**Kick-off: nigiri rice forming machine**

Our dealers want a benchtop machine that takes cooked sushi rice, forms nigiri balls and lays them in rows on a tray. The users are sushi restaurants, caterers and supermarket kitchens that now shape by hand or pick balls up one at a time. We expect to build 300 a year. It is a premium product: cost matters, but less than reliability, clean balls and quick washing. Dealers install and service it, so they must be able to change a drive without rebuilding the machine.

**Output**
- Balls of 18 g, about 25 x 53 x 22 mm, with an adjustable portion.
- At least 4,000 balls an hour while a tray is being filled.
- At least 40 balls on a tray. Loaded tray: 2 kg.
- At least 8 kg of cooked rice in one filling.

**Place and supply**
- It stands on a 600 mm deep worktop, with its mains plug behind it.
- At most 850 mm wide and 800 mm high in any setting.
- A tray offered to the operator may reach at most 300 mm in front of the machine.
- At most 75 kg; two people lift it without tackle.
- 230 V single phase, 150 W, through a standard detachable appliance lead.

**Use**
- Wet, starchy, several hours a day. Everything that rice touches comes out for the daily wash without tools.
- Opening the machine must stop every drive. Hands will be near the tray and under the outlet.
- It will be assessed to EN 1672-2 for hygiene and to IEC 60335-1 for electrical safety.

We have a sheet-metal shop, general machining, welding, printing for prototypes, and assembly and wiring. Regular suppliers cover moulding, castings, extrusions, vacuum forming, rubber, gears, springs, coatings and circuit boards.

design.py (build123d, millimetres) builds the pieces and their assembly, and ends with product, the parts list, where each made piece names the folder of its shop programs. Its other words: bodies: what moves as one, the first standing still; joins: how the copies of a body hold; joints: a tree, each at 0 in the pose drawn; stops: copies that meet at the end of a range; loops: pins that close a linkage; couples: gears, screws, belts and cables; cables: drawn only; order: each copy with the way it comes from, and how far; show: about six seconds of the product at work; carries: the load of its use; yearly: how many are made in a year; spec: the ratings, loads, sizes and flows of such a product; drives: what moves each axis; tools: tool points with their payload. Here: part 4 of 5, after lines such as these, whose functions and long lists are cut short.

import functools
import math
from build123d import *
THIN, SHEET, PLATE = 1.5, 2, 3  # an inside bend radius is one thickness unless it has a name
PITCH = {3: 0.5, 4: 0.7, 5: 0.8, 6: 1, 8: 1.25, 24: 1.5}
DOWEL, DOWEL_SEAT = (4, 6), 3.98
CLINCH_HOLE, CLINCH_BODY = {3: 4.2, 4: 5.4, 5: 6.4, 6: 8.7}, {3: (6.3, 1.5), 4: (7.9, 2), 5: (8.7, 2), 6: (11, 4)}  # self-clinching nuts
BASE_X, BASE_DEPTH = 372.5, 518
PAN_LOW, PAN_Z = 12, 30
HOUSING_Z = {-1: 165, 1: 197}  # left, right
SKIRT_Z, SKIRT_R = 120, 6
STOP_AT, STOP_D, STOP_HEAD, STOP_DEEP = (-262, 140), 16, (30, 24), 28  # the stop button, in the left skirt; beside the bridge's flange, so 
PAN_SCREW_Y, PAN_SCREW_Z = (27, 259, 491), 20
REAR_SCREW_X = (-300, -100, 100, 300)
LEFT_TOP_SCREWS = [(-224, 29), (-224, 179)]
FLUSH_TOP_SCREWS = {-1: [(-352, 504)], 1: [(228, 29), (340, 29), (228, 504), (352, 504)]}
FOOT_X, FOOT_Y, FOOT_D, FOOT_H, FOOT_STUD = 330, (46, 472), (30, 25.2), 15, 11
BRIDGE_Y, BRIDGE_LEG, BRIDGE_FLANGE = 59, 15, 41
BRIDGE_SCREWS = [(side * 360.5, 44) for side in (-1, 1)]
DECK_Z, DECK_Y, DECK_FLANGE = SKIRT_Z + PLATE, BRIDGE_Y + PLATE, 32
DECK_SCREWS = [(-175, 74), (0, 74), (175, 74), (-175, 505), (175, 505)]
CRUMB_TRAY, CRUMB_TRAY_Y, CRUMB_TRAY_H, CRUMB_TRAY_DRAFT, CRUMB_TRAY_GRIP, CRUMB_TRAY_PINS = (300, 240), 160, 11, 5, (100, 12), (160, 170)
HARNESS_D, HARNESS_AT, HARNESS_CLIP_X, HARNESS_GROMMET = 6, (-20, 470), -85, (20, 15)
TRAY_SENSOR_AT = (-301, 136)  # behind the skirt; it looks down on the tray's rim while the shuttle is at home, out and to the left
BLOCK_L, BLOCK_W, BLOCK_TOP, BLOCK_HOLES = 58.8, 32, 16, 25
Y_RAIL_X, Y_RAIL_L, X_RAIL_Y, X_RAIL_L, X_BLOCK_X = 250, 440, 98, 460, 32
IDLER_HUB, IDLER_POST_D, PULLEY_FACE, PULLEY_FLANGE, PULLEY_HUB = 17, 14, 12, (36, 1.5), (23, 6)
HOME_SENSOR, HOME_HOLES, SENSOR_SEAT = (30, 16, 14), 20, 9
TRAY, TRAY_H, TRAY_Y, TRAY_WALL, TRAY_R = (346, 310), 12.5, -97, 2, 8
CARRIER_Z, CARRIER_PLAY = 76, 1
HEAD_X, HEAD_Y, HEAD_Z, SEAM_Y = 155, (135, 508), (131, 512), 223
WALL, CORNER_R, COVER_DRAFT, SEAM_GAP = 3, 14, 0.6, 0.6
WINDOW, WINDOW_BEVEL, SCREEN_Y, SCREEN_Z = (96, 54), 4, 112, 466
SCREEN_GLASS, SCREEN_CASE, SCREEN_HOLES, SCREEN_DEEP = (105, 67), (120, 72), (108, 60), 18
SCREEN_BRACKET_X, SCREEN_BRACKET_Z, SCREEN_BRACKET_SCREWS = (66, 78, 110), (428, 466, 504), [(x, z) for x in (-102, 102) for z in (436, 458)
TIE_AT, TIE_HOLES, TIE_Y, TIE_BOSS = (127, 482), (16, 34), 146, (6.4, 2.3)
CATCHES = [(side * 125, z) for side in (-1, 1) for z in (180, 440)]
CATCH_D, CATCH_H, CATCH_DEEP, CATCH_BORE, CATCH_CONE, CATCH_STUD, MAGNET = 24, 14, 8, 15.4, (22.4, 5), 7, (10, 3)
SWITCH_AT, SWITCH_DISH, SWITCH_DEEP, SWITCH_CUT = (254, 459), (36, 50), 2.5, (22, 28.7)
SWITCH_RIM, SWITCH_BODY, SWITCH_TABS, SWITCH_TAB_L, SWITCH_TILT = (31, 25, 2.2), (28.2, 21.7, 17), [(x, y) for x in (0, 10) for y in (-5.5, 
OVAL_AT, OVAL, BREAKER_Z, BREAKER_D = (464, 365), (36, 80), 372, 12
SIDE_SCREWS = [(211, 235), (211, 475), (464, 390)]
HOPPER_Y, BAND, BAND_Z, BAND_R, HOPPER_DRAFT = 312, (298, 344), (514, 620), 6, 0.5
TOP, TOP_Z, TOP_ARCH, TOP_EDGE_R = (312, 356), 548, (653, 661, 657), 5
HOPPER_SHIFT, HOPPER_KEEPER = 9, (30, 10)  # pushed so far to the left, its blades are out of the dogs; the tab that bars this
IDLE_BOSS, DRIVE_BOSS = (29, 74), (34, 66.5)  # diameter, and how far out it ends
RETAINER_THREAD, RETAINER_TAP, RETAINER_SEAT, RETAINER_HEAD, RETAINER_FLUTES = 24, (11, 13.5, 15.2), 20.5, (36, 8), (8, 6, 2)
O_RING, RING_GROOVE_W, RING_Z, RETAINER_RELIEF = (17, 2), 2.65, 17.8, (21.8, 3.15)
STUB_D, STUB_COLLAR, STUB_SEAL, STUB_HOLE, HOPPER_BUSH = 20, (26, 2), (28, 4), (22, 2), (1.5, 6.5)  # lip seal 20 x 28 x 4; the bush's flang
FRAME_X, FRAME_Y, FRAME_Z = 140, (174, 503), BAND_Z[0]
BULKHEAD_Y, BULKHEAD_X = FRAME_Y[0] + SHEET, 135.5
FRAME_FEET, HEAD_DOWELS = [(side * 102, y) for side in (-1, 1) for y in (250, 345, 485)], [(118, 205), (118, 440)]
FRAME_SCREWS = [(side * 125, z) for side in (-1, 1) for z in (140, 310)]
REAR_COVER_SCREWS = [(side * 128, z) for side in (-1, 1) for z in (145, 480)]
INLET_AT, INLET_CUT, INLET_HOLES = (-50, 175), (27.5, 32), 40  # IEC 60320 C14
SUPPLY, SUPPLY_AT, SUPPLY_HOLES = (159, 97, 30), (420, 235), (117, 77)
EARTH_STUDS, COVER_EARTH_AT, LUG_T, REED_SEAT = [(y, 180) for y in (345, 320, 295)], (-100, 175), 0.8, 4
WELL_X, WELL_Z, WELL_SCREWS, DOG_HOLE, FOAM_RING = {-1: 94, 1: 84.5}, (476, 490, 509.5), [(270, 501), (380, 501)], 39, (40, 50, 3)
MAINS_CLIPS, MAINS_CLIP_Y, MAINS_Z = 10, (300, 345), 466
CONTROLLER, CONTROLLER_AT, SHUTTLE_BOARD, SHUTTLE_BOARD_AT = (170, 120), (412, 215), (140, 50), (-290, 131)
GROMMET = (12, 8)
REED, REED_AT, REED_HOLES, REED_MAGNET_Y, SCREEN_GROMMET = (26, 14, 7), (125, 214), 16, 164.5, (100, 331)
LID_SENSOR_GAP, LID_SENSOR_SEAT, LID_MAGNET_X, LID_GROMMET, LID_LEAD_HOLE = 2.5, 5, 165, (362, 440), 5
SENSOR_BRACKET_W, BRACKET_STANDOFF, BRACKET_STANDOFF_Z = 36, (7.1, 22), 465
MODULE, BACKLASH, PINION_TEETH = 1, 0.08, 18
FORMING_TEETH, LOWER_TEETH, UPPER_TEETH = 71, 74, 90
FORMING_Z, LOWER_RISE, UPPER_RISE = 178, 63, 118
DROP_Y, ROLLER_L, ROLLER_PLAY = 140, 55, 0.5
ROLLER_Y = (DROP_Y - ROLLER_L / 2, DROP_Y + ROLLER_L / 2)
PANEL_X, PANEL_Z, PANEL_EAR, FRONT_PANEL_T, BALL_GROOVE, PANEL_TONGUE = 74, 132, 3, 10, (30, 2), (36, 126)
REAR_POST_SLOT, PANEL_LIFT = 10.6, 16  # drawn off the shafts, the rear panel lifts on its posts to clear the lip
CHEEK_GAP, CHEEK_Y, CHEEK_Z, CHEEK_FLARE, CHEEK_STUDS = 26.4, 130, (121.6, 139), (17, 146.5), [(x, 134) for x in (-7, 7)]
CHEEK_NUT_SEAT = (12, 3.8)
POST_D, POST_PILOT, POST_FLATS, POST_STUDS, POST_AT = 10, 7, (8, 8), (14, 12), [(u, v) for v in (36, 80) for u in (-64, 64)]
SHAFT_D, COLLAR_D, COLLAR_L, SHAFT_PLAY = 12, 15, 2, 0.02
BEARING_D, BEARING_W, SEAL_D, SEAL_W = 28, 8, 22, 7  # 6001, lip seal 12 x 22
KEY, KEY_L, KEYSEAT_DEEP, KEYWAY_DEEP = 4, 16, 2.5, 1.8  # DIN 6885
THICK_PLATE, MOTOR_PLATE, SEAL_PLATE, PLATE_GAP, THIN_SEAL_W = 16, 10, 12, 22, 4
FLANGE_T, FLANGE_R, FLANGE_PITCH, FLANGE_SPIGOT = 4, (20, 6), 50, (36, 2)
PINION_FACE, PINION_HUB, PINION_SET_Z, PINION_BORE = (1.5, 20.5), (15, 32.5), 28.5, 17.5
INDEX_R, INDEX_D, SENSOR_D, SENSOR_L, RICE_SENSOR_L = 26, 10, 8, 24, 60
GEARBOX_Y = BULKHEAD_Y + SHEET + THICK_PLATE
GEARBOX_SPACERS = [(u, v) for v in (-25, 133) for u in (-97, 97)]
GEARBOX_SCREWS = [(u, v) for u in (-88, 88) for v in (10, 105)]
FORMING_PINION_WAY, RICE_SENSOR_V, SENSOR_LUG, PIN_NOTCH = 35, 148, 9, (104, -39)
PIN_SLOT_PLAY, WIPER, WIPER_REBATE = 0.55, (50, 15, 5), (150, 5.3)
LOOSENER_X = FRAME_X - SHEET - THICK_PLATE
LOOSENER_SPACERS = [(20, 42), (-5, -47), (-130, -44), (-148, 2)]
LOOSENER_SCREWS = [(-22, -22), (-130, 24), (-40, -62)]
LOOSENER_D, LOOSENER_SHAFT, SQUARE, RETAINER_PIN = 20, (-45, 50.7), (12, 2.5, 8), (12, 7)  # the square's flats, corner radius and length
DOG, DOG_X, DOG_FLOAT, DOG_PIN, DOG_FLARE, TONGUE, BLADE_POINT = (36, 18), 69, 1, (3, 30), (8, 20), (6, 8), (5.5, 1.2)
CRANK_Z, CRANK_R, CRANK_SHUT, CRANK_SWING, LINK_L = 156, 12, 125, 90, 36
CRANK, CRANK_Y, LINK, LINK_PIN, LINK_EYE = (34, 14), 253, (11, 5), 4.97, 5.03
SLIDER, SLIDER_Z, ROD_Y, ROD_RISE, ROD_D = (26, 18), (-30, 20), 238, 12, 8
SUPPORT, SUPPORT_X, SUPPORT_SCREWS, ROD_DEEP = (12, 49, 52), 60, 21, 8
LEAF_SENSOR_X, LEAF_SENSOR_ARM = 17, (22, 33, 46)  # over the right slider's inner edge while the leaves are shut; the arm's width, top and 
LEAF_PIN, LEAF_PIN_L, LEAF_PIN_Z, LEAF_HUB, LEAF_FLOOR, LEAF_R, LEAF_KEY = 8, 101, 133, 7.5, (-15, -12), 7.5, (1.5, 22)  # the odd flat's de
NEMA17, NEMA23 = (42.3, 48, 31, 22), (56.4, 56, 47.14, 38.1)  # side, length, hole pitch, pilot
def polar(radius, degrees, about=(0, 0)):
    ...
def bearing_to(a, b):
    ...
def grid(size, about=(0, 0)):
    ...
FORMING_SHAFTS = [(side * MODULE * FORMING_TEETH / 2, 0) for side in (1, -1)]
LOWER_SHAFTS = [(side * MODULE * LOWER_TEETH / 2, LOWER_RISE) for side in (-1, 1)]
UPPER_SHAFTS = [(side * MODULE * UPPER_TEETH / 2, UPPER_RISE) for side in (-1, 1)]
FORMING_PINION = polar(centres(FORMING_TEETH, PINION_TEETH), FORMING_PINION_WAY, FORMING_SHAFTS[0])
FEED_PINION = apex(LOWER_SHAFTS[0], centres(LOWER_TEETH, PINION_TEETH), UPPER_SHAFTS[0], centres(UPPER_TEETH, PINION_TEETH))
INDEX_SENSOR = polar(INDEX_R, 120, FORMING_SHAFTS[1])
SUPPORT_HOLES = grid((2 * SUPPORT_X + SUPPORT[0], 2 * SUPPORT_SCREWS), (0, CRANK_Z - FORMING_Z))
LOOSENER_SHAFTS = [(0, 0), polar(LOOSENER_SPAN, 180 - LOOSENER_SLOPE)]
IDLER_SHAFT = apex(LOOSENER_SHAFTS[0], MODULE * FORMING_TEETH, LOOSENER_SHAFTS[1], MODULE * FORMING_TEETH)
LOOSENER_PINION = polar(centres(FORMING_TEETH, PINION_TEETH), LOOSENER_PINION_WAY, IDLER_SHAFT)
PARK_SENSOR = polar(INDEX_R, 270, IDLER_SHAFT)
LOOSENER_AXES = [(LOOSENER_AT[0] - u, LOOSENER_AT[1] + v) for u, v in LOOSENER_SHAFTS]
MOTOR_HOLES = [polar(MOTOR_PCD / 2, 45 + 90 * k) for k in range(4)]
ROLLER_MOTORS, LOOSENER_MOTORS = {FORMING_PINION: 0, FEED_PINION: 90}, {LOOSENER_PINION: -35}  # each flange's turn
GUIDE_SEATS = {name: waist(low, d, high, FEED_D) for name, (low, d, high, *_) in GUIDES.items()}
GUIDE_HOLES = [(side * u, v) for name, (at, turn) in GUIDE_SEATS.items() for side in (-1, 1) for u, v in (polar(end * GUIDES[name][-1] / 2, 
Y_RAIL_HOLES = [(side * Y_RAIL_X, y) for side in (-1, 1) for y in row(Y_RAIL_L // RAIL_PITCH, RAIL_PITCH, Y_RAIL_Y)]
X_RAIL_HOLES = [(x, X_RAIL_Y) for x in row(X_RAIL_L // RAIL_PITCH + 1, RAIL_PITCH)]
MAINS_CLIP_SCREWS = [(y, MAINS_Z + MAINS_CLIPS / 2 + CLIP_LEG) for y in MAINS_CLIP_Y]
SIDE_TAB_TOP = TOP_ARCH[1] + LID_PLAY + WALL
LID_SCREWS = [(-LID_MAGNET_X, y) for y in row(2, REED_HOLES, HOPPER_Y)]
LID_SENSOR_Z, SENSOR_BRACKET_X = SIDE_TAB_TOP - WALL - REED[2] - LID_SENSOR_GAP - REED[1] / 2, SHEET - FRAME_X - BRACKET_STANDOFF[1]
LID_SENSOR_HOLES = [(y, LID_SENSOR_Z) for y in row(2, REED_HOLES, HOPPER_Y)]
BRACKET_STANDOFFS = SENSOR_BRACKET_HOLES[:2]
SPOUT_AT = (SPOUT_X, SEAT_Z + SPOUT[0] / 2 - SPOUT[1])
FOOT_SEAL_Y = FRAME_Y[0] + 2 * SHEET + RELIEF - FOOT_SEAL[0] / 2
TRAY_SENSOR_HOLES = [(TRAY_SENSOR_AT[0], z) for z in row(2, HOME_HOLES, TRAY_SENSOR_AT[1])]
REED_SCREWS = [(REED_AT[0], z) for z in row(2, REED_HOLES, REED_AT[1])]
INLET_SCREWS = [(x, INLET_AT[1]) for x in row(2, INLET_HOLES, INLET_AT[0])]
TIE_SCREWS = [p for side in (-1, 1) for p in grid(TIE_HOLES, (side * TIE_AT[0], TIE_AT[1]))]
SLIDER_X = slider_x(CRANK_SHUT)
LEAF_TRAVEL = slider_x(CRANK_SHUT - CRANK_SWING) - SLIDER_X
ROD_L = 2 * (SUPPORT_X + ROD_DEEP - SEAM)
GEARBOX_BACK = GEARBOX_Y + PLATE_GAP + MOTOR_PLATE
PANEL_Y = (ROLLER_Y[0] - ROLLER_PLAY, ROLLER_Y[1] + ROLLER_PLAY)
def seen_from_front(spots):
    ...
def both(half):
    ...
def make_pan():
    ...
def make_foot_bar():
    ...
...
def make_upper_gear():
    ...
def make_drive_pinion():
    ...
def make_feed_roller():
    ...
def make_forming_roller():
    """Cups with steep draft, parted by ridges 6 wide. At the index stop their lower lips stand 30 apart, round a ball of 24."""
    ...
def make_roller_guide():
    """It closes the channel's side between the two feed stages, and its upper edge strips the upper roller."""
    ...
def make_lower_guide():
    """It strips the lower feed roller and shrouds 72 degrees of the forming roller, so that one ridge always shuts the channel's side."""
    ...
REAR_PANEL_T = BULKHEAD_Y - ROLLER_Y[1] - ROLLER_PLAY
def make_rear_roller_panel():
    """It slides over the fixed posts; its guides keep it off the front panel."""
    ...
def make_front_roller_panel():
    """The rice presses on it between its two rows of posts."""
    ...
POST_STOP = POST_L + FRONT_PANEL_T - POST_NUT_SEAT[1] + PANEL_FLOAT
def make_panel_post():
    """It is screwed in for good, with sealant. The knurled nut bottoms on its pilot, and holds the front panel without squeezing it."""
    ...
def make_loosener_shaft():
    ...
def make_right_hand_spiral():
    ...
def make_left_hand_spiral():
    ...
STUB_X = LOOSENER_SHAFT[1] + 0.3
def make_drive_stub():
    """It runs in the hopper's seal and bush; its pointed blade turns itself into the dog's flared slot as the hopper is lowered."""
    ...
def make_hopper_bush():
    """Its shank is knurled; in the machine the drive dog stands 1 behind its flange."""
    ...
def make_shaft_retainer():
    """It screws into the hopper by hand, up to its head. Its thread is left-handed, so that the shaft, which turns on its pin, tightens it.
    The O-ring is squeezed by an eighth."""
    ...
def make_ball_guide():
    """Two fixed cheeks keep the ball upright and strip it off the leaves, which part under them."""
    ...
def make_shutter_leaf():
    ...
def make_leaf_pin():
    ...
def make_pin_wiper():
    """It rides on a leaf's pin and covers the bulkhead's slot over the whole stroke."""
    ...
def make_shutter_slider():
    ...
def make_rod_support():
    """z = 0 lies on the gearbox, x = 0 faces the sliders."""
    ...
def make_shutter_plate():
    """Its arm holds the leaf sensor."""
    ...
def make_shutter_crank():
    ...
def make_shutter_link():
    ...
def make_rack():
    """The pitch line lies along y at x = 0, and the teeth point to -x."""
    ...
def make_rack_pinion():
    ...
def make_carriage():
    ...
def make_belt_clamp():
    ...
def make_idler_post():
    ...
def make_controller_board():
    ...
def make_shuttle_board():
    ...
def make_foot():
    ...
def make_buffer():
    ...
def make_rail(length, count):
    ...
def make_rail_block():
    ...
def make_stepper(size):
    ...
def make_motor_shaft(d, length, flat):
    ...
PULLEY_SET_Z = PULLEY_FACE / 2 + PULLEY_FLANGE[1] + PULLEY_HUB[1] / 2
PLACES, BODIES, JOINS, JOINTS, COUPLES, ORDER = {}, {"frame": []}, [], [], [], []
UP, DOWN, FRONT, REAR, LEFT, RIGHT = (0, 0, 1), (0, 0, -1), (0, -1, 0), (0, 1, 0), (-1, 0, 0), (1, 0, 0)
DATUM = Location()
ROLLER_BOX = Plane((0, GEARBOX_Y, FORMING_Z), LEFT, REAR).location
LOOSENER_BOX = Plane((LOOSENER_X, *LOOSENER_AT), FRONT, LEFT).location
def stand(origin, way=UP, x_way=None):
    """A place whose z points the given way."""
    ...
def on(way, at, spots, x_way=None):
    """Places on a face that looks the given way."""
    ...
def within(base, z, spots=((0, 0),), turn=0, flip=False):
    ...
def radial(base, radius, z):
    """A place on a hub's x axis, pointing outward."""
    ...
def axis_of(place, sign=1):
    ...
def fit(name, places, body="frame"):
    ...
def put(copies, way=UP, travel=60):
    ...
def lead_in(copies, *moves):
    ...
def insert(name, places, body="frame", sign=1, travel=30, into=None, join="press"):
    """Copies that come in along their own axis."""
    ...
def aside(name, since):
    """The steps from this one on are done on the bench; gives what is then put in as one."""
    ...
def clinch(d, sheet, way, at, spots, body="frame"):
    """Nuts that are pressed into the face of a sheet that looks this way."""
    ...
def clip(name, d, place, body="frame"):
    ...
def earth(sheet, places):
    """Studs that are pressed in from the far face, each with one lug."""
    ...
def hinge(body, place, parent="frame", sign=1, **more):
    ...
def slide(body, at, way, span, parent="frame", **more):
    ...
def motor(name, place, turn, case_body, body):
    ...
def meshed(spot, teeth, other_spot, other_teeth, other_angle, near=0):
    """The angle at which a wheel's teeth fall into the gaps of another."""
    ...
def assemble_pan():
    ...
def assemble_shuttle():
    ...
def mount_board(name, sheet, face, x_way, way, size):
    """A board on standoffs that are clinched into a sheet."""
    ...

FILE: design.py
def assemble_base():
    since = len(ORDER)
    insert("Bridge", DATUM)
    insert("Tray sensor", on(FRONT, BRIDGE_Y, [TRAY_SENSOR_AT], UP))
    insert("Sensor screw", on(FRONT, BRIDGE_Y - SENSOR_SEAT, TRAY_SENSOR_HOLES))
    insert("Deck grommet", on(FRONT, BRIDGE_Y, [STOP_AT]), into="Bridge-1", join="snap")
    put(aside("bridge", since), UP, 200)
    insert("Bridge screw", on(UP, PAN_Z + PLATE, BRIDGE_SCREWS))
    since = len(ORDER)
    insert("Rear panel", DATUM)
    clinch(3, "Rear panel", DOWN, SKIRT_Z - SHEET, DECK_SCREWS[3:])
    for side in (-1, 1):
        clinch(3, "Rear panel", DOWN, HOUSING_Z[side] - 2 * SHEET, FLUSH_TOP_SCREWS[side][-1:])
    mount_board("Shuttle board", "Rear panel-1", (SHUTTLE_BOARD_AT[0], BASE_DEPTH, SHUTTLE_BOARD_AT[1]), RIGHT, FRONT, SHUTTLE_BOARD)
    put(aside("rear panel", since), REAR)
    insert("Flush screw", on(REAR, BASE_DEPTH, [(x, PAN_SCREW_Z) for x in REAR_SCREW_X]))


def assemble_deck():
    """The head is bolted to its deck from below, on the bench, and both go on the base as one."""
    since = len(ORDER)
    assemble_head()
    start = len(ORDER)
    insert("Deck", DATUM)
    insert("Upstand", DATUM, into="Deck-1", join="weld")  # TIG, all round the outside
    JOINS.append([*put(fit("Foot seal", stand((0, FOOT_SEAL_Y, DECK_Z))), REAR), "Deck-1", "glue"])
    insert("Dowel", on(UP, SKIRT_Z, HEAD_DOWELS), into="Deck-1")
    insert("Deck grommet", on(UP, DECK_Z, [HARNESS_AT]), into="Deck-1", join="snap")
    clip("Harness clip", HARNESS_D, stand((HARNESS_CLIP_X, HARNESS_AT[1], SKIRT_Z), DOWN, FRONT))
    put(aside("deck", start), DOWN, 100)
    insert("Head bolt", on(DOWN, SKIRT_Z, FRAME_FEET))
    put(aside("head", since), UP, 100)
    insert("Flush screw", on(UP, DECK_Z, DECK_SCREWS[:3]))
    insert("Long flush screw", on(UP, DECK_Z, DECK_SCREWS[3:]))
    for side, name, way in ((-1, "Left housing", LEFT), (1, "Right housing", RIGHT)):
        since = len(ORDER)
        insert(name, DATUM, travel=200)
        if side < 0:
            insert("Stop button", on(FRONT, 0, [STOP_AT]), travel=40)
            insert("Stop nut", on(REAR, SHEET, [STOP_AT]), travel=40)
            put(aside(name.lower(), since), UP, 200)
        insert("Flush screw", on(way, side * BASE_X, [(y, PAN_SCREW_Z) for y in PAN_SCREW_Y]))
        insert("Flush screw", on(UP, HOUSING_Z[side], FLUSH_TOP_SCREWS[side]))
    insert("Housing screw", on(UP, HOUSING_Z[-1], LEFT_TOP_SCREWS))


def geared_shaft(body, place, shaft, wheel):
    """Gives the shaft with its key and gear as one, the shaft, and the gear."""
    since = len(ORDER)
    copies = insert(shaft, place, body)
    insert("Key", radial(place, SHAFT_D / 2 - KEYSEAT_DEEP, KEY_Z), body, travel=10)
    copies = copies + insert(wheel, within(place, COLLAR_L), body, travel=40)
    return aside(body + " shaft", since), *copies


def press_bearings(box, plate, z, shafts, sign):
    """Gives each body's inner ring."""
    inner = {}
    for body, spot in shafts.items():
        place = within(box, z, [spot])
        outer, inner[body] = put(fit("Bearing", place) + fit("Bearing inner ring", place, body), axis_of(box, sign), 20)
        JOINS.append([outer, plate, "press"])
    return inner


def fit_motor(box, face, spot, turn, body, angle):
    """Motor, pinion and flange go in as one; gives the pinion."""
    since, hub, flange = len(ORDER), within(box, 0, [spot], angle)[0], within(box, face, [spot], turn)[0]
    put(motor("Gear motor", within(flange, FLANGE_T, flip=True)[0], turn - angle, "frame", body))
    pinion = insert("Drive pinion", hub, body, -1)[0]
    insert("Pinion set screw", radial(hub, 7, PINION_SET_Z), body)
    insert("Motor flange", flange, sign=-1, travel=60)
    insert("Gear motor screw", within(flange, -FLANGE_SPIGOT[1], MOTOR_HOLES, flip=True), travel=50)
    put(aside(body, since), axis_of(box))
    insert("Flange screw", within(flange, FLANGE_T, flange_holes({(0, 0): 0})), travel=140)
    hinge(body, hub)
    return pinion


def assemble_gearbox(name, box, shafts, pinions, spacers, sensor, flip):
    """shafts: body -> spot, angle, shaft, gear; pinions: body -> spot, angle. Gives the copy that has each body's teeth.
    Each nose is pressed while its inner ring is backed through the seal's bore; the seals follow."""
    spots, spindles, wheels, toward_motor = {body: s[0] for body, s in shafts.items()}, {}, {}, axis_of(box)
    face, turns = (PLATE_GAP + SEAL_PLATE, LOOSENER_MOTORS) if flip else (PLATE_GAP + MOTOR_PLATE, ROLLER_MOTORS)
    plates = insert(name + " bearing plate", box)
    rings = [press_bearings(box, plates[0], -BEARING_W, spots, 1)]
    insert("Pinion bush", within(box, 0, [spot for spot, _ in pinions.values()]), into=plates[0])
    insert("Gearbox spacer", within(box, 0, spacers))
    if not flip:
        insert("Gear case", box)
        insert("Rice sensor", within(box, ROLLER_Y[1] + 1.5 - GEARBOX_Y, [(0, RICE_SENSOR_V)]), travel=40)
        insert("Sensor nut", within(box, 0, [(0, RICE_SENSOR_V)]), travel=50)
    for body, (spot, angle, *parts) in shafts.items():
        unit, spindles[body], wheels[body] = geared_shaft(body, within(box, PLATE_GAP * flip, [spot], angle, flip)[0], *parts)
        put(unit, toward_motor, 100)
    since = len(ORDER)
    plates = plates + insert(name + " motor plate", within(box, PLATE_GAP))
    rings.append(press_bearings(box, plates[1], PLATE_GAP, spots, -1))
    JOINS.extend([spindles[body], ring, "press"] for body, ring in rings[flip].items())  # the far journal slides
    insert("Proximity sensor", within(box, PLATE_GAP - 1, [sensor]))
    insert("Sensor nut", within(box, face, [sensor]))
    put(aside(name + " motor plate", since), toward_motor)
    insert("Sunk gearbox screw" if flip else "Gearbox screw", within(box, face, spacers), travel=60)
    if flip:
        insert("Drive shaft seal", within(box, face + 0.4 - THIN_SEAL_W, LOOSENER_SHAFTS), into=plates[1])
    else:
        insert("Lip seal", within(box, SEAL_W - THICK_PLATE, spots.values(), flip=True), travel=60, into=plates[0])
    for body, (spot, angle) in pinions.items():
        wheels[body] = fit_motor(box, face, spot, turns[spot], body, angle)
    return wheels


def gear_train(wheels, pairs):
    axes = {joint["name"]: Vector(*joint["axis"]) for joint in JOINTS}
    for follows, drive in pairs:
        teeth = [GEARS.get(wheels[body].split("-")[0], [PINION_TEETH])[0] for body in (drive, follows)]
        COUPLES.append({"follows": follows, "drive": drive, "ratio": -axes[follows].dot(axes[drive]) * teeth[0] / teeth[1], "between": [wheels[follows], wheels[drive]]})


FEED_PINION_ANGLE = meshed(FEED_PINION, PINION_TEETH, LOWER_SHAFTS[0], LOWER_TEETH, 0)
UPPER_ANGLE = meshed(UPPER_SHAFTS[0], UPPER_TEETH, FEED_PINION, PINION_TEETH, FEED_PINION_ANGLE)
ROLLERS = {
    "feed": (LOWER_SHAFTS[0], 0, "Roller shaft", "Lower gear"),
    "feed twin": (LOWER_SHAFTS[1], meshed(LOWER_SHAFTS[1], LOWER_TEETH, LOWER_SHAFTS[0], LOWER_TEETH, 0), "Roller shaft", "Lower gear"),
    "upper feed": (UPPER_SHAFTS[0], UPPER_ANGLE, "Roller shaft", "Upper gear"),
    "upper twin": (UPPER_SHAFTS[1], meshed(UPPER_SHAFTS[1], UPPER_TEETH, UPPER_SHAFTS[0], UPPER_TEETH, UPPER_ANGLE), "Roller shaft", "Upper gear"),
    "forming": (FORMING_SHAFTS[0], 0, "Roller shaft", "Forming gear"),
    "forming twin": (FORMING_SHAFTS[1], 0, "Roller shaft", "Forming gear"),
}
IDLER_ANGLE = meshed(IDLER_SHAFT, FORMING_TEETH, LOOSENER_SHAFTS[0], FORMING_TEETH, 0, 270)
LOOSENERS = {
    "loosener": (LOOSENER_SHAFTS[0], 0, "Drive shaft", "Loosener gear"),
    "rear loosener": (LOOSENER_SHAFTS[1], 0, "Drive shaft", "Loosener gear"),
    "loosener idler": (IDLER_SHAFT, IDLER_ANGLE, "Idler shaft", "Loosener gear"),
}


def assemble_shutter():
    since, plate_y, slider_back = len(ORDER), GEARBOX_BACK + SUPPORT[1], ROD_Y + SLIDER[1] / 2
    rods = [(ROD_Y, CRANK_Z + z) for z in both(ROD_RISE)]
    insert("Rod support", stand((-SUPPORT_X, GEARBOX_BACK, CRANK_Z), FRONT, LEFT))
    insert("Guide rod", on(RIGHT, -ROD_L / 2, rods))
    for side, body in ((-1, "left leaf"), (1, "right leaf")):
        start, x = len(ORDER), side * SLIDER_X
        slider = insert("Shutter slider", stand((x, ROD_Y, CRANK_Z), FRONT), body)[0]
        for way in (LEFT, RIGHT):
            insert("Slider bush", on(way, x + way[0] * SLIDER[0] / 2, rods), body, into=slider)
        insert("Leaf pin", stand((x, slider_back, LEAF_PIN_Z), FRONT, (0, 0, side)), body)
        insert("Leaf pin set screw", stand((x + LEAF_PIN / 2 + 8, ROD_Y, LEAF_PIN_Z), RIGHT), body)
        put(aside(body + " slider", start), RIGHT, 150)
        slide(body, (x, ROD_Y, CRANK_Z), (side, 0, 0), (0, LEAF_TRAVEL))
    put(fit("Rod support", stand((SUPPORT_X, GEARBOX_BACK, CRANK_Z), FRONT)), RIGHT)
    start, face = len(ORDER), stand((0, plate_y, CRANK_Z), FRONT)
    crank = within(face, plate_y - CRANK_Y, turn=CRANK_SHUT - 90)[0]
    insert("Shutter plate", face)
    put(motor("Shutter motor", within(face, -PLATE, turn=90)[0], CRANK_SHUT - 180, "frame", "shutter"), REAR)
    insert("Stepper screw", within(face, 0, grid(NEMA17[2:3] * 2)))
    insert("Shutter crank", crank, "shutter")
    insert("Crank set screw", radial(crank, 14, -CRANK[1] / 2), "shutter")
    hinge("shutter", crank, sign=-1, range=[0, CRANK_SWING])
    for side, body in ((-1, "left link"), (1, "right link")):
        pin = polar(side * CRANK_R, CRANK_SHUT)
        link = within(face, plate_y - CRANK_Y + (CRANK_Y - slider_back - LINK[1]) / 2, [pin], bearing_to(pin, (side * SLIDER_X, 0)))[0]
        insert("Shutter link", link, body)
        insert("Shoulder screw", within(face, plate_y - CRANK_Y, [pin]), "shutter")
        hinge(body, link, "shutter")
    put(aside("shutter drive", start), REAR)
    insert("Proximity sensor", stand((LEAF_SENSOR_X, ROD_Y, CRANK_Z + SLIDER_Z[1] + 0.8)))
    insert("Sensor nut", stand((LEAF_SENSOR_X, ROD_Y, CRANK_Z + LEAF_SENSOR_ARM[1])))
    for side, body in ((-1, "left leaf"), (1, "right leaf")):
        insert("Shoulder screw", stand((side * SLIDER_X, slider_back, CRANK_Z), REAR), body, travel=90)
    put(aside("shutter", since), REAR, 160)
    insert("Shutter screw", on(REAR, plate_y + PLATE, seen_from_front(SUPPORT_HOLES)), travel=80)
    for side, body in ((-1, "left leaf"), (1, "right leaf")):
        insert("Pin wiper", stand((side * SLIDER_X, WELL_FRONT + (WIPER_REBATE[1] + WIPER[2]) / 2, LEAF_PIN_Z), FRONT), body, travel=50)


def frame_with_nuts(name, side):
    insert(name, DATUM)
    clinch(4, name, (-side, 0, 0), side * (FRAME_X - SHEET), SIDE_SCREWS)
    clinch(4, name, FRONT, FRAME_Y[1] - SHEET, [spot for spot in REAR_COVER_SCREWS if side * spot[0] > 0])
    clinch(6, name, UP, DECK_Z + SHEET, [spot for spot in FRAME_FEET if side * spot[0] > 0])


def assemble_well():
    """One tub, TIG-welded all round from the inside and ground smooth."""
    insert("Hopper seat", DATUM)
    for name, side in (("Left well wall", -1), ("Right well wall", 1)):
        since = len(ORDER)
        insert(name, DATUM)
        clinch(4, name, (-side, 0, 0), side * (FRAME_X - SHEET - THIN), WELL_SCREWS)
        put(aside(name.lower(), since), (side, 0, 0))
        JOINS.extend([name + "-1", other, "weld"] for other in ("Hopper seat-1", "Bulkhead-1"))
    since = len(ORDER)
    insert("Bulkhead", DATUM)
    JOINS.append([*put(fit("Cup hanger", DATUM), FRONT), "Bulkhead-1", "weld"])
    spout = stand((SPOUT_AT[0], BULKHEAD_Y, SPOUT_AT[1]), SPOUT_AXIS, SPOUT_AXIS.cross(Vector(REAR)).cross(SPOUT_AXIS))
    JOINS.append([*put(fit("Drain spout", spout), FRONT), "Bulkhead-1", "weld"])
    for d, spots in ((3, REED_SCREWS), (4, FRAME_SCREWS + SCREEN_BRACKET_SCREWS), (5, CATCHES)):
        clinch(d, "Bulkhead", REAR, BULKHEAD_Y + SHEET, spots)
    put(aside("bulkhead", since), FRONT)
    JOINS.append(["Hopper seat-1", "Bulkhead-1", "weld"])
    insert("Bulkhead grommet", on(FRONT, BULKHEAD_Y, [SCREEN_GROMMET]), into="Bulkhead-1", join="snap")


def assemble_head():
    pinions = {"forming pinion": (FORMING_PINION, meshed(FORMING_PINION, PINION_TEETH, FORMING_SHAFTS[0], FORMING_TEETH, 0)), "feed pinion": (FEED_PINION, FEED_PINION_ANGLE)}
    wheels = assemble_gearbox("Roller", ROLLER_BOX, ROLLERS, pinions, GEARBOX_SPACERS, INDEX_SENSOR, False)
    for body, (spot, *_) in ROLLERS.items():
        hinge(body, within(ROLLER_BOX, 0, [spot])[0], sign=1 if spot[0] > 0 else -1)  # positive draws the rice down
    gear_train(wheels, [("forming twin", "forming"), ("forming pinion", "forming"), ("feed twin", "feed"), ("feed pinion", "feed"), ("upper feed", "feed pinion"), ("upper twin", "upper feed")])
    assemble_shutter()
    start = len(ORDER)
    assemble_well()
    put(aside("well", start), FRONT, 80)
    insert("Gearbox mounting screw", on(FRONT, BULKHEAD_Y, seen_from_front(GEARBOX_SCREWS)))
    insert("Panel post", on(FRONT, PANEL_Y[1], seen_from_front(POST_AT)))

    start = len(ORDER)
    frame_with_nuts("Left frame", -1)
    earth("Left frame", on(RIGHT, -FRAME_X, EARTH_STUDS, UP))
    insert("Bracket standoff", on(LEFT, SHEET - FRAME_X, BRACKET_STANDOFFS), sign=-1, into="Left frame-1")
    insert("Bulkhead grommet", on(LEFT, -FRAME_X, [LID_GROMMET]), into="Left frame-1", join="snap")
    insert("Power supply", on(RIGHT, SHEET - FRAME_X, [SUPPLY_AT], UP))
    insert("Supply screw", on(LEFT, -FRAME_X, grid(SUPPLY_HOLES[::-1], SUPPLY_AT)))
    put(aside("left side", start), LEFT, 300)

    start = len(ORDER)
    pinions = {"loosener pinion": (LOOSENER_PINION, meshed(LOOSENER_PINION, PINION_TEETH, IDLER_SHAFT, FORMING_TEETH, IDLER_ANGLE))}
    wheels = assemble_gearbox("Loosener", LOOSENER_BOX, LOOSENERS, pinions, LOOSENER_SPACERS, PARK_SENSOR, True)
    for body, (spot, *_) in LOOSENERS.items():
        hinge(body, within(LOOSENER_BOX, 0, [spot])[0])
    gear_train(wheels, [("loosener idler", "loosener"), ("rear loosener", "loosener idler"), ("loosener pinion", "loosener idler")])
    for body, axis in zip(LOOSENERS, LOOSENER_AXES):
        dog = stand((DOG_X, *axis), RIGHT)
        copy = insert("Drive dog", dog, body, -1)[0]
        insert("Dog pin", dog * stand((-DOG_PIN[1] / 2, 0, DOG[1] - TONGUE[1] / 2), RIGHT), body, travel=36, into=copy)
    insert("Foam ring", within(LOOSENER_BOX, PLATE_GAP + SEAL_PLATE, LOOSENER_SHAFTS), into="Loosener motor plate-1", join="glue")
    bench = len(ORDER)
    frame_with_nuts("Right frame", 1)
    clinch(4, "Right frame", RIGHT, FRAME_X, MAINS_CLIP_SCREWS)
    for y in MAINS_CLIP_Y:
        clip("Mains clip", MAINS_CLIPS, stand((FRAME_X - SHEET, y, MAINS_Z), LEFT, UP))
    put(aside("right frame", bench), RIGHT)
    insert("Gearbox mounting screw", within(LOOSENER_BOX, LOOSENER_X - FRAME_X, LOOSENER_SCREWS, flip=True))
    mount_board("Controller board", "Right frame-1", (FRAME_X, *CONTROLLER_AT), FRONT, LEFT, CONTROLLER)
    put(aside("right side", start), RIGHT, 200)

    insert("Frame screw", on(FRONT, FRAME_Y[0], FRAME_SCREWS))
    for way in (LEFT, RIGHT):
        insert("Frame screw", on(way, way[0] * FRAME_X, WELL_SCREWS))
    insert("Cover catch", on(FRONT, FRAME_Y[0], CATCHES))
    insert("Reed switch", on(FRONT, FRAME_Y[0], [REED_AT], UP))
    insert("Reed screw", on(FRONT, FRAME_Y[0] - REED_SEAT, REED_SCREWS))

def assemble_covers():
    since = len(ORDER)
    insert("Screen bracket", DATUM)
    insert("Touch screen", stand((0, SCREEN_Y, SCREEN_Z), FRONT))
    insert("Board screw", on(REAR, SCREEN_Y + SCREEN_DEEP + THIN, grid(SCREEN_HOLES, (0, SCREEN_Z))))
    put(aside("display", since), FRONT, 80)
    insert("Frame screw", on(FRONT, BULKHEAD_Y - THIN, SCREEN_BRACKET_SCREWS), travel=80)
    lead_in(fit("Left cover", DATUM), (-30, 0, 0), (0, 0, 420))
    insert("Cover screw", on(LEFT, -FRAME_X - WALL, SIDE_SCREWS))
    since, face = len(ORDER), SENSOR_BRACKET_X - PLATE
    insert("Sensor bracket", DATUM)
    insert("Lid sensor", on(LEFT, face, [(HOPPER_Y, LID_SENSOR_Z)]))
    insert("Lid sensor screw", on(LEFT, face - LID_SENSOR_SEAT, LID_SENSOR_HOLES))
    put(aside("lid sensor", since), LEFT, 30)
    insert("Cover screw", on(LEFT, face, BRACKET_STANDOFFS))
    since, switch = len(ORDER), on(RIGHT, HEAD_X - SWITCH_DEEP, [SWITCH_AT], UP)[0]
    insert("Right cover", DATUM)
    put(fit("Mains switch", switch) + fit("Switch rocker", switch, "rocker"), RIGHT)
    JOINS.append(["Mains switch-1", "Right cover-1", "snap"])
    hinge("rocker", switch * stand((0, 0, SWITCH_RIM[2] / 2), REAR), range=[0, 2 * SWITCH_TILT])
    insert("Switch boot", switch, sign=-1, into="Mains switch-1")
    lead_in(aside("right cover", since), (30, 0, 0), (0, 0, 420))
    insert("Cover screw", on(RIGHT, FRAME_X + WALL, SIDE_SCREWS))
    insert("Breaker", on(RIGHT, FRAME_X + WALL, [(OVAL_AT[0], BREAKER_Z)]), travel=50, into="Right cover-1", join="snap")
    since, back = len(ORDER), FRAME_Y[1] + SHEET
    insert("Rear cover", DATUM)
    clinch(3, "Rear cover", FRONT, FRAME_Y[1], INLET_SCREWS)
    earth("Rear cover", on(FRONT, back, [COVER_EARTH_AT], UP))
    insert("Mains inlet", on(REAR, back, [INLET_AT], LEFT), travel=50)
    insert("Inlet screw", on(REAR, back + 3, INLET_SCREWS))
    put(aside("rear cover", since), REAR)
    insert("Cover screw", on(REAR, back, REAR_COVER_SCREWS))


def assemble_hopper():
    insert("Hopper", DATUM)
    for body, axis in zip(LOOSENERS, LOOSENER_AXES):
        insert("Stub seal", stand((SEAL_FLOOR + STUB_SEAL[1], *axis), LEFT), sign=-1, into="Hopper-1")
        insert("Hopper bush", stand((DRIVE_BOSS[1], *axis), RIGHT), into="Hopper-1")
        lead_in(fit("Drive stub", stand((STUB_X, *axis), RIGHT), body), (-30, 0, 0), (0, 0, 250))
        since, place = len(ORDER), stand((0, *axis), RIGHT)
        shaft = insert("Loosener shaft", place, body)[0]
        for name, hand in (("Right-hand spiral", 1), ("Left-hand spiral", -1)):  # each pair is balanced, and its outer legs lead
            for turn in (0, 180):
                seat = within(place, 0, turn=turn, flip=hand > 0)[0]
                JOINS.append([*put(fit(name, seat, body), axis_of(seat * stand((0, 0, 0), (0, hand, 0))), 70), shaft, "weld"])
        lead_in(aside(body + " rotor", since), (-SQUARE[2], 0, 0), (0, 0, 250))
        since, place = len(ORDER), stand((-IDLE_BOSS[1], *axis), RIGHT)
        insert("Shaft retainer", place)
        insert("O-ring", within(place, RING_Z), travel=50)
        put(aside(body + " retainer", since), LEFT, 60)


def assemble_lid():
    insert("Lid", DATUM, "lid")
    insert("Lid magnet", stand((-LID_MAGNET_X, HOPPER_Y, SIDE_TAB_TOP - WALL), DOWN, REAR), "lid")
    insert("Long flush screw", on(UP, SIDE_TAB_TOP, LID_SCREWS), "lid")


def assemble_food_parts():
    """All that the operator takes out to wash."""
    (front, rear), since = PANEL_Y, len(ORDER)
    over_lip, web = [(0, 0, 25), (0, -150, 0)], rear + BALL_GROOVE[1] - THIN
    insert("Ball guide", DATUM)
    insert("Cheek stud", on(REAR, web, CHEEK_STUDS), sign=-1, into="Ball guide-1")
    put(fit("Rear roller panel", stand((0, rear, FORMING_Z), FRONT)), REAR)
    insert("Cheek nut", on(REAR, BULKHEAD_Y - CHEEK_NUT_SEAT[1], CHEEK_STUDS))
    for name, ((u, v), turn) in GUIDE_SEATS.items():
        for side in (-1, 1):
            insert(name, within(stand((0, rear, FORMING_Z), FRONT), 0, [(side * u, v)], side * turn))
    insert("Guide screw", on(REAR, BULKHEAD_Y, seen_from_front(GUIDE_HOLES)))
    lead_in(aside("rear roller panel", since), (0, -39.5, 0), (0, 0, PANEL_LIFT), (0, -150, 0))
    for side, body, way, x_way in ((-1, "left leaf", REAR, LEFT), (1, "right leaf", FRONT, RIGHT)):
        lead_in(fit("Shutter leaf", stand((side * SLIDER_X, DROP_Y, LEAF_PIN_Z), way, x_way), body), (0, -22, 0), (side * 19.5, 0, 0), (0, 0, 30), (0, -150, 0))
    for body, (spot, angle, *_) in ROLLERS.items():
        insert("Forming roller" if "forming" in body else "Feed roller", within(ROLLER_BOX, -HEX_ROOT, [spot], angle, True), body, travel=40)
    lead_in(fit("Front roller panel", stand((0, front, FORMING_Z), REAR, LEFT)), (0, -24, 0), *over_lip)
    insert("Knurled nut", on(FRONT, rear - POST_STOP, seen_from_front(POST_AT)))
    lead_in(fit("Chute", DATUM), (0, 0, 9), (0, -150, 0))
    JOINS.extend(["Chute-1", panel, "rests"] for panel in ("Rear roller panel-1", "Front roller panel-1"))
    since = len(ORDER)
    assemble_hopper()
    # Parked, the hopper lifts straight out. After a jam or a cut it is first pushed to the left, out of the dogs, at whatever angle they stand
    lead_in(aside("hopper", since), (-HOPPER_SHIFT, 0, 0), (0, 0, 320))
    JOINS.extend(["Hopper-1", frame, "rests"] for frame in ("Left frame-1", "Right frame-1"))
    JOINS.append([*put(fit("Drain cup", DATUM), FRONT, 160), "Cup hanger-1", "rests"])
    JOINS.append([*put(fit("Crumb tray", stand((0, CRUMB_TRAY_Y, PAN_Z))), FRONT, 600), "Pan-1", "rests"])
    since = len(ORDER)
    insert("Front cover", DATUM)
    insert("Surround", DATUM, travel=120)
    insert("Cover tie", on(REAR, TIE_Y, [(x, TIE_AT[1]) for x in both(TIE_AT[0])]), travel=100)
    insert("Tie screw", on(REAR, TIE_Y + SHEET, TIE_SCREWS), travel=100)
    magnets = insert("Magnet", on(FRONT, FRAME_Y[0] - CATCH_H + CATCH_DEEP, CATCHES), sign=-1, into="Front cover-1", join="glue")
    insert("Magnet", on(FRONT, REED_MAGNET_Y, [REED_AT]), sign=-1, travel=20, into="Front cover-1", join="glue")
    JOINS.extend([magnet, f"Cover catch-{k + 1}", "magnet"] for k, magnet in enumerate(magnets))
    lead_in(aside("front cover", since), (0, -15, 0), (0, 0, 14), (0, -170, 0))
    insert("Hopper top", DATUM, into="Hopper-1", join="rests")
    since = len(ORDER)
    assemble_lid()
    put(aside("lid", since), UP, 160)
    slide("lid", (0, HOPPER_Y, TOP_ARCH[1]), UP, (0, 80), loose=True)
    insert("Tray", stand((0, TRAY_Y, CARRIER_Z + THIN)), "tray x", into="Carrier-1", join="rests")


for stage in (assemble_pan, assemble_shuttle, assemble_base, assemble_deck, assemble_covers, assemble_food_parts):
    stage()


# Pieces

# Set screws, shoulder screws and all screws on the shuttle and in the gearboxes go in with thread locker, which is not drawn
SCREWS = {
    "Rail screw": ("ISO4762", 3, 10), "Rack screw": ("ISO7380", 4, 14), "Sensor screw": ("ISO4762", 3, 12), "Clip screw": ("ISO7380", 4, 6),
    "Stepper screw": ("ISO7380", 3, 6), "Y motor screw": ("ISO7380", 3, 12), "Block screw": ("ISO7380", 3, 6), "Carriage screw": ("ISO4762", 3, 8),
    "Idler screw": ("ISO4762", 6, 45), "X motor screw": ("ISO4762", 4, 8), "Bracket screw": ("ISO4762", 5, 10), "Clamp screw": ("ISO4762", 3, 10),
    "Strip screw": ("ISO7380", 5, 8), "Hanger screw": ("ISO7380", 5, 12), "Bridge screw": ("ISO7380", 4, 6), "Housing screw": ("ISO7380", 4, 6),
    "Board screw": ("ISO7380", 3, 6), "Gear motor screw": ("ISO4762", 3, 10), "Gearbox screw": ("ISO4762", 5, 45), "Shutter screw": ("ISO4762", 4, 60),
    "Gearbox mounting screw": ("ISO7380", 5, 12), "Supply screw": ("ISO7380", 3, 4), "Frame screw": ("ISO7380", 4, 8), "Reed screw": ("ISO4762", 3, 10),
    "Head bolt": ("ISO7380", 6, 10), "Cover screw": ("ISO7380", 4, 8), "Inlet screw": ("ISO7380", 3, 8), "Leaf pin set screw": ("ISO4026", 4, 8),
    "Rack pinion set screw": ("ISO4026", 3, 5), "Pulley set screw": ("ISO4026", 4, 6), "Pinion set screw": ("ISO4026", 4, 4), "Crank set screw": ("ISO4026", 4, 12),
    "Flange screw": ("ISO4762", 4, 12), "Sunk gearbox screw": ("ISO10642", 5, 45), "Guide screw": ("ISO10642", 4, 16), "Lid sensor screw": ("ISO4762", 3, 8),
}


def thread(d, start, end, male=False, pitch=None, **more):
    return {"male": male, "d": d, "pitch": pitch or PITCH[d], "from": list(start), "to": list(end), **more}


def tapped(d, spots, start, end):
    return [thread(d, (*spot, start), (*spot, end)) for spot in spots]


def made(material, finish, *names, **more):
    return {name: {"folder": name.lower().replace(" ", "_").replace("-", "_"), "material": material, "finish": finish, **more} for name in names}


def bought(name, material, finish, grams, **more):
    return {"bought": name, "material": material, "finish": finish, "grams": grams, **more}


def stepper(name, size, grams, threads):
    return {name: bought(size, "laminated steel", "black paint", grams, threads=threads), name + " shaft": bought(size, "stainless steel 303", "ground steel", 5)}


def rail(name, length):
    size = f"profile rail and carriage miniature 15, long, {length} long, 6.37 kN, stainless"
    threads = tapped(3, grid((BLOCK_HOLES, BLOCK_HOLES)), BLOCK_TOP, BLOCK_TOP - 4)
    return {name: bought(size, "stainless steel 420", "ground steel", round(1.06 * length)), name + " block": bought(size, "stainless steel 420", "steel", 92, threads=threads)}


def barrel_sensor(name, long=SENSOR_L):
    return bought(name, "stainless steel 303", "stainless steel", 12, threads=[thread(SENSOR_D, (0, 0, 0), (0, 0, long), True, 1)])


def clinched(name):
    """Self-clinching, in the grade that is made for stainless sheet."""
    return {"bought": name, "material": "hardened stainless steel", "finish": "stainless steel"}


def flush_screw(length):
    return bought(f"countersunk screw ISO 7046 M3 x {length}, A2", "stainless steel 304", "stainless steel", 0.4, threads=[thread(3, (0, 0, -1.5), (0, 0, -length), True)])


def grommet(size, panel, grams):
    return bought(f"push-in rubber grommet for a {size[0]} mm hole, bore {size[1]}, {panel} mm panel", "rubber", "black rubber", grams, flexible=True)


WHITE, NAVY = "white plastic", "#1c2458 plastic"
SMALL_STEPPER = ("NEMA stepper motor 17, 42 x 48, D shaft 5, 0.55 N m at 2 A", 365, tapped(3, grid(NEMA17[2:3] * 2), 0, -4.5))
GEAR_MOTOR = "planetary gear motor 36 mm, 51:1, 24 V 1 A, 110 rpm, 1.5 N m, with encoder and rear socket"
IDLER = "toothed idler pulley T5, 20 teeth, 10 mm belt, on ball bearings, bore 6"
ROCKER = "rectangular rocker switch 31 x 25, cut-out 28.5 x 22, 2-pole, 250 V 16 A, unmarked"
STOP = "latching emergency stop button for a 16 mm hole, head 30, turned to release, two break contacts, IP65, with nut and terminal cover"

PIECES = {
    **made("stainless steel 304", "polished stainless steel", "Pan", "Left housing", "Right housing", "Bridge", "Deck", "Rear panel", "Front strip", "Hanger", "Carrier", "Front rail"),
    **made("stainless steel 304", "stainless steel", "Foot bar", "Beam", "Motor bracket", "Carrier arm", "Belt clamp", "Left frame", "Right frame", "Shutter plate",
           "Screen bracket", "Cover tie", "Loosener shaft", "Right-hand spiral", "Left-hand spiral", "Bulkhead", "Hopper seat", "Motor spacer", "Cable mast",
           "Left well wall", "Right well wall", "Sensor bracket", "Upstand", "Belt cover", "Gear case", "Drain spout", "Cup hanger"),
    **made("stainless steel 304", "dark grey paint", "Ball guide"),
    **made("steel DC01", "white paint", "Rear cover"),
    **made("ABS", WHITE, "Front cover"),
    **made("ABS V0", WHITE, "Left cover", "Right cover"),
    **made("ABS", NAVY, "Surround"),
    **made("PP", NAVY, "Hopper", threads=[thread(RETAINER_THREAD, (-IDLE_BOSS[1], *axis), (RETAINER_TAP[0] - IDLE_BOSS[1], *axis), left=True) for axis in LOOSENER_AXES]),
    **made("PP", WHITE, "Hopper top", "Lid", "Chute", "Drain cup"),
    **made("PP", "black plastic", "Crumb tray"),
    **made("PP", "#1a9ac6 plastic", "Tray"),
    **made("stainless steel 430", "stainless steel", "Cover catch", threads=[thread(5, (0, 0, -2), (0, 0, -7), True)]),
    **made("aluminium 6061-T6", "aluminium", "Roller bearing plate", threads=[*tapped(6, POST_AT, -THICK_PLATE, 0), thread(SENSOR_D, (0, RICE_SENSOR_V, -THICK_PLATE), (0, RICE_SENSOR_V, 0), pitch=1)]),
    **made("aluminium 6061-T6", "aluminium", "Roller motor plate", "Loosener bearing plate", "Loosener motor plate", "Gearbox spacer",
           "Carriage", "Idler post", "Shutter slider", "Rod support", "Shutter crank", "Motor flange"),
    **made("stainless steel 303", "stainless steel", "Roller shaft", "Drive shaft", "Idler shaft", "Leaf pin", "Rack pinion", "Drive stub"),
    **made("phosphor bronze", "bronze", "Drive dog"),
    **made("stainless steel 303", "stainless steel", "Panel post", threads=[thread(6, (0, 0, -REAR_PANEL_T - 2), (0, 0, -REAR_PANEL_T - POST_STUDS[0]), True), thread(5, (0, 0, POST_STOP + 2), (0, 0, POST_STOP + POST_STUDS[1]), True)]),
    **made("steel C45", "blackened steel", "Forming gear", "Loosener gear", "Lower gear", "Upper gear", "Drive pinion"),
    **made("HDPE", WHITE, "Feed roller", "Rear roller panel", "Front roller panel", "Shutter leaf"),
    **made("acetal (POM)", WHITE, "Forming roller", "Shutter link", "Rack", "Roller guide", "Lower guide", "Hopper bush", "Pin wiper"),
    **made("acetal (POM)", WHITE, "Shaft retainer", threads=[thread(RETAINER_THREAD, (0, 0, RETAINER_RELIEF[1]), (0, 0, RETAINER_TAP[0] - PITCH[RETAINER_THREAD]), True, left=True)]),
    **made("FR4", "green plastic", "Controller board", "Shuttle board"),
    **rail("Y rail", Y_RAIL_L),
    **rail("X rail", X_RAIL_L),
    **stepper("Y motor", *SMALL_STEPPER),
    **stepper("Shutter motor", *SMALL_STEPPER),
    **stepper("X motor", "NEMA stepper motor 23, 56 x 56, D shaft 8, 1.2 N m at 2.8 A", 690, []),
    "Gear motor": bought(GEAR_MOTOR, "steel and zinc", "steel", 409, threads=tapped(3, MOTOR_HOLES, 0, -7)),
    "Gear motor shaft": bought(GEAR_MOTOR, "steel C45", "steel", 11),
    "Drive pulley": bought("timing pulley T5, 20 teeth, 10 mm belt, bore 8, two set screws", "aluminium 6061", "aluminium", 34,
                           threads=[thread(4, (*polar(4, turn), PULLEY_SET_Z), (*polar(PULLEY_HUB[0] / 2, turn), PULLEY_SET_Z)) for turn in (0, 90)]),
    "Idler pulley": bought(IDLER, "aluminium 6061", "aluminium", 26),
    "Idler hub": bought(IDLER, "bearing steel", "steel", 10),
    "Belt": bought("timing belt T5, 10 wide, endless, 1200 long, 240 teeth", "rubber", "black rubber", 29, flexible=True),
    "Bearing": {"bought": "BEARING 6001"},
    "Bearing inner ring": {"bought": "BEARING 6001"},
    "Lip seal": bought("rotary shaft seal 12 x 22 x 7, type A, nbr, food grade", "rubber NBR", "black rubber", 3),
    "Drive shaft seal": bought("rotary shaft seal 12 x 22 x 4, type A, nbr, food grade", "rubber NBR", "black rubber", 2),
    "Stub seal": bought("rotary shaft seal 20 x 28 x 4, type A, fkm, food grade", "rubber FKM", "black rubber", 2),
    "Foam ring": bought("self-adhesive closed-cell foam washer 40 x 50 x 3", "foam", "black rubber", 0.3),
    "Foot seal": bought("self-adhesive closed-cell EPDM foam strip 6 x 2, cut to 280", "foam", "black rubber", 0.6),
    "Dowel": {"bought": f"ISO2338 {DOWEL[0]}x{DOWEL[1]}", "finish": "stainless steel"},
    "Dog pin": {"bought": f"ISO2338 {DOG_PIN[0]}x{DOG_PIN[1]}", "finish": "stainless steel"},
    "Pinion bush": bought("flanged plain bush 8 x 10 x 7.5, flange 15, plastic", "acetal (POM)", "grey plastic", 0.5),
    "Slider bush": bought("flanged plain bush 8 x 10 x 10, flange 15, plastic", "acetal (POM)", "grey plastic", 0.6),
    "O-ring": {"bought": f"ORING {O_RING[0]}x{O_RING[1]}", "material": "rubber EPDM"},
    "Guide rod": bought("precision shaft 8 h6, hardened and ground, stainless, cut to length", "stainless steel 420", "ground steel", 53),
    "Key": bought("parallel key DIN6885 A 4 x 4 x 16", "steel C45", "steel", 1.9),
    "Shoulder screw": bought("shoulder screw 5 x 6, M4, 12.9", "alloy steel", "black steel", 3.4, threads=[thread(4, (0, 0, -2), (0, 0, -8), True)]),
    "Foot": bought("rubber foot with stud 30 x 15, M8 cut to 11, 40 kg", "rubber", "black rubber", 22, threads=[thread(8, (0, 0, 0), (0, 0, FOOT_STUD), True)]),
    "Buffer": bought("stop pin 10 x 10, steel core in a urethane sleeve, M4 x 5", "rubber", "black rubber", 3, threads=[thread(4, (0, 0, 0), (0, 0, -5), True)]),
    "Home sensor": bought("flat inductive proximity sensor 30 x 16 x 14, 24 V NPN, 4 mm, all metals", "PBT", "black plastic", 14),
    "Tray sensor": bought("diffuse photoelectric sensor 30 x 16 x 14, 24 V NPN, end-looking, background cut off at 37 mm", "PBT", "black plastic", 14),
    "Proximity sensor": barrel_sensor("inductive proximity sensor M8 x 1, 24 V NPN, 2.5 mm, all metals"),
    "Rice sensor": barrel_sensor("diffuse photoelectric sensor M8 x 1, 60 long, 24 V NPN, background cut off at 30 mm, sealed", RICE_SENSOR_L),
    "Lid sensor": bought("coded magnetic safety switch 26 x 14 x 7, two contacts, sensing by its long edge, 24 V 0.5 A, on within 6 mm, off beyond 10, IP67", "ABS", "black plastic", 6),
    "Lid magnet": bought("coded magnet 26 x 14 x 7 for a safety switch, sealed, two M3 inserts", "ABS", WHITE, 6, threads=tapped(3, [(u, 0) for u in both(REED_HOLES / 2)], 0, REED[2] - 1)),
    "Reed switch": bought("magnetic reed safety switch 26 x 14 x 7, two contacts, 24 V 0.5 A", "ABS", "black plastic", 6),
    "Touch screen": bought("serial touch panel 4.3 inch in a sealed case, IP65, with lead, 5 V 0.25 A", "glass", "#17171c plastic", 170, threads=tapped(3, grid(SCREEN_HOLES), -SCREEN_DEEP, 6 - SCREEN_DEEP)),
    "Power supply": bought("enclosed power supply 24 V 150 W, 6.5 A, 159 x 97 x 30, 100 to 240 V", "aluminium", "aluminium", 480, threads=tapped(3, grid(SUPPLY_HOLES), 0, 2)),
    "Mains inlet": bought("IEC appliance inlet C14, 10 A, with fuse, screwed, 4.8 mm tabs", "PA6", "black plastic", 18),
    "Mains switch": bought(ROCKER, "PA6", "black plastic", 11),
    "Switch rocker": bought(ROCKER, "PA6", "black plastic", 3.6),
    "Switch boot": bought("push-on insulating boot for a 28.5 x 22 cut-out, soft", "PVC", "black plastic", 4, flexible=True),
    "Breaker": bought("thermal circuit breaker 250 V 3 A, push to reset, snap-in", "PA6", "black plastic", 10),
    "Stop button": bought(STOP, "PA6", "red plastic", 14, threads=[thread(STOP_D, (0, 0, 0), (0, 0, -8), True, 1)]),
    "Stop nut": bought(STOP, "PA6", "black plastic", 1, threads=[thread(STOP_D, (0, 0, 0), (0, 0, 4), pitch=1)]),
    "Earth lug": bought("crimp ring terminal M4, 1.5-2.5 mm2", "copper, tinned", "tin", 0.8),
    "Deck grommet": grommet(HARNESS_GROMMET, PLATE, 2.2),
    "Bulkhead grommet": grommet(GROMMET, SHEET, 1),
    "Loop clip": bought("nylon P-clip 10 mm, 10 wide, M4, black", "PA6", "black plastic", 0.85, flexible=True),
    "Mains clip": bought("nylon P-clip 10 mm, 10 wide, M4, black", "PA6", "black plastic", 0.85, flexible=True),
    "Harness clip": bought("nylon P-clip 6 mm, 10 wide, M4, black", "PA6", "black plastic", 0.6, flexible=True),
    "Flush screw": flush_screw(6),
    "Long flush screw": flush_screw(8),
    **{f"Clinch nut M{d}": clinched(f"CLINCH M{d}") for d in CLINCH_HOLE},
    "Tie screw": {"bought": "TAPPING 2.9x9.5"},
    "Magnet": {"bought": "MAGNET 10x3"},
    "Standoff": clinched("STANDOFF M3x10"),
    "Bracket standoff": clinched(f"STANDOFF M4x{BRACKET_STANDOFF[1]}"),
    "Carrier stud": clinched("STUD M4x12"),
    "Cheek stud": clinched("STUD M4x6"),
    "Cheek nut": {"bought": "ISO4035 M4", "finish": "stainless steel"},
    "Stud sleeve": bought("round spacer M4 x 5, bore 4.3, outside 7, stainless", "stainless steel 303", "stainless steel", 1),
    "Earth stud": clinched("STUD M4x10"),
    "Dome nut": {"bought": "DIN1587 M4", "finish": "stainless steel"},
    "Knurled nut": {"bought": "DIN466 M5", "finish": "stainless steel"},
    "Earth nut": {"bought": "ISO10511 M4", "finish": "stainless steel"},
    "Sensor nut": {"bought": "ISO4035 M8x1"},
    **{name: {"bought": f"{standard} M{d}x{length}", "finish": "stainless steel"} for name, (standard, d, length) in SCREWS.items()},
}


def placed(name, piece):
    return [place * piece for place in PLACES[name]]


if __name__ == "__main__":
    assembly = Compound(children=[
        *placed("Pan", make_pan()),  # Pan
        *placed("Foot bar", make_foot_bar()),  # Foot bar
        *placed("Left housing", make_left_housing()),  # Left housing
        *placed("Right housing", make_right_housing()),  # Right housing
        *placed("Bridge", make_bridge()),  # Bridge
        *placed("Deck", make_deck()),  # Deck
        *placed("Rear panel", make_rear_panel()),  # Rear panel
        *placed("Beam", make_beam()),  # Beam
        *placed("Front strip", make_front_strip()),  # Front strip
        *placed("Motor bracket", make_motor_bracket()),  # Motor bracket
        *placed("Hanger", make_hanger()),  # Hanger
        *placed("Carrier arm", make_carrier_arm()),  # Carrier arm
        *placed("Carrier", make_carrier()),  # Carrier
        *placed("Front rail", make_front_rail()),  # Front rail
        *placed("Belt clamp", make_belt_clamp()),  # Belt clamp
        *placed("Left frame", make_left_frame()),  # Left frame
        *placed("Right frame", make_right_frame()),  # Right frame
        *placed("Bulkhead", make_bulkhead()),  # Bulkhead
        *placed("Hopper seat", make_hopper_seat()),  # Hopper seat
        *placed("Left well wall", make_left_well_wall()),  # Left well wall
        *placed("Right well wall", make_right_well_wall()),  # Right well wall
        *placed("Sensor bracket", make_sensor_bracket()),  # Sensor bracket
        *placed("Upstand", make_upstand()),  # Upstand
        *placed("Belt cover", make_belt_cover()),  # Belt cover
        *placed("Gear case", make_gear_case()),  # Gear case
        *placed("Drain spout", make_drain_spout()),  # Drain spout
        *placed("Cup hanger", make_cup_hanger()),  # Cup hanger
        *placed("Ball guide", make_ball_guide()),  # Ball guide
        *placed("Motor spacer", make_motor_spacer()),  # Motor spacer
        *placed("Cable mast", make_cable_mast()),  # Cable mast
        *placed("Shutter plate", make_shutter_plate()),  # Shutter plate
        *placed("Screen bracket", make_screen_bracket()),  # Screen bracket
        *placed("Cover tie", make_cover_tie()),  # Cover tie
        *placed("Loosener shaft", make_loosener_shaft()),  # Loosener shaft
        *placed("Right-hand spiral", make_right_hand_spiral()),  # Right-hand spiral
        *placed("Left-hand spiral", make_left_hand_spiral()),  # Left-hand spiral
        *placed("Rear cover", make_rear_cover()),  # Rear cover
        *placed("Tray", make_tray()),  # Tray
        *placed("Front cover", make_front_cover()),  # Front cover
        *placed("Left cover", make_left_cover()),  # Left cover
        *placed("Right cover", make_right_cover()),  # Right cover
        *placed("Surround", make_surround()),  # Surround
        *placed("Hopper", make_hopper()),  # Hopper
        *placed("Hopper top", make_hopper_top()),  # Hopper top
        *placed("Lid", make_lid()),  # Lid
        *placed("Chute", make_chute()),  # Chute
        *placed("Drain cup", make_drain_cup()),  # Drain cup
        *placed("Crumb tray", make_crumb_tray()),  # Crumb tray
        *placed("Cover catch", make_cover_catch()),  # Cover catch
        *placed("Roller bearing plate", make_roller_bearing_plate()),  # Roller bearing plate
        *placed("Roller motor plate", make_roller_motor_plate()),  # Roller motor plate
        *placed("Loosener bearing plate", make_loosener_bearing_plate()),  # Loosener bearing plate
        *placed("Loosener motor plate", make_loosener_motor_plate()),  # Loosener motor plate
        *placed("Gearbox spacer", make_gearbox_spacer()),  # Gearbox spacer
        *placed("Motor flange", make_motor_flange()),  # Motor flange
        *placed("Carriage", make_carriage()),  # Carriage
        *placed("Idler post", make_idler_post()),  # Idler post
        *placed("Shutter slider", make_shutter_slider()),  # Shutter slider
        *placed("Rod support", make_rod_support()),  # Rod support
        *placed("Shutter crank", make_shutter_crank()),  # Shutter crank
        *placed("Roller shaft", make_roller_shaft()),  # Roller shaft
        *placed("Drive shaft", make_drive_shaft()),  # Drive shaft
        *placed("Drive dog", make_drive_dog()),  # Drive dog
        *placed("Drive stub", make_drive_stub()),  # Drive stub
        *placed("Idler shaft", make_idler_shaft()),  # Idler shaft
        *placed("Panel post", make_panel_post()),  # Panel post
        *placed("Leaf pin", make_leaf_pin()),  # Leaf pin
        *placed("Rack pinion", make_rack_pinion()),  # Rack pinion
        *placed("Forming gear", make_forming_gear()),  # Forming gear
        *placed("Loosener gear", make_loosener_gear()),  # Loosener gear
        *placed("Lower gear", make_lower_gear()),  # Lower gear
        *placed("Upper gear", make_upper_gear()),  # Upper gear
        *placed("Drive pinion", make_drive_pinion()),  # Drive pinion
        *placed("Feed roller", make_feed_roller()),  # Feed roller
        *placed("Forming roller", make_forming_roller()),  # Forming roller
        *placed("Rear roller panel", make_rear_roller_panel()),  # Rear roller panel
        *placed("Front roller panel", make_front_roller_panel()),  # Front roller panel
        *placed("Shutter leaf", make_shutter_leaf()),  # Shutter leaf
        *placed("Shaft retainer", make_shaft_retainer()),  # Shaft retainer
        *placed("Hopper bush", make_hopper_bush()),  # Hopper bush
        *placed("Roller guide", make_roller_guide()),  # Roller guide
        *placed("Lower guide", make_lower_guide()),  # Lower guide
        *placed("Pin wiper", make_pin_wiper()),  # Pin wiper
        *placed("Shutter link", make_shutter_link()),  # Shutter link
        *placed("Rack", make_rack()),  # Rack
        *placed("Controller board", make_controller_board()),  # Controller board
        *placed("Shuttle board", make_shuttle_board()),  # Shuttle board
        *placed("Foot", make_foot()),  # Foot
        *placed("Buffer", make_buffer()),  # Buffer
        *placed("Y rail", make_rail(Y_RAIL_L, len(Y_RAIL_HOLES) // 2)),  # Y rail
        *placed("Y rail block", make_rail_block()),  # Y rail block
        *placed("X rail", make_rail(X_RAIL_L, len(X_RAIL_HOLES))),  # X rail
        *placed("X rail block", make_rail_block()),  # X rail block
        *placed("Y motor", make_stepper(NEMA17)),  # Y motor
        *placed("Y motor shaft", make_motor_shaft(5, 24, 0.5)),  # Y motor shaft
        *placed("X motor", make_stepper(NEMA23)),  # X motor
        *placed("X motor shaft", make_motor_shaft(8, 21, 0.5)),  # X motor shaft
        *placed("Shutter motor", make_stepper(NEMA17)),  # Shutter motor
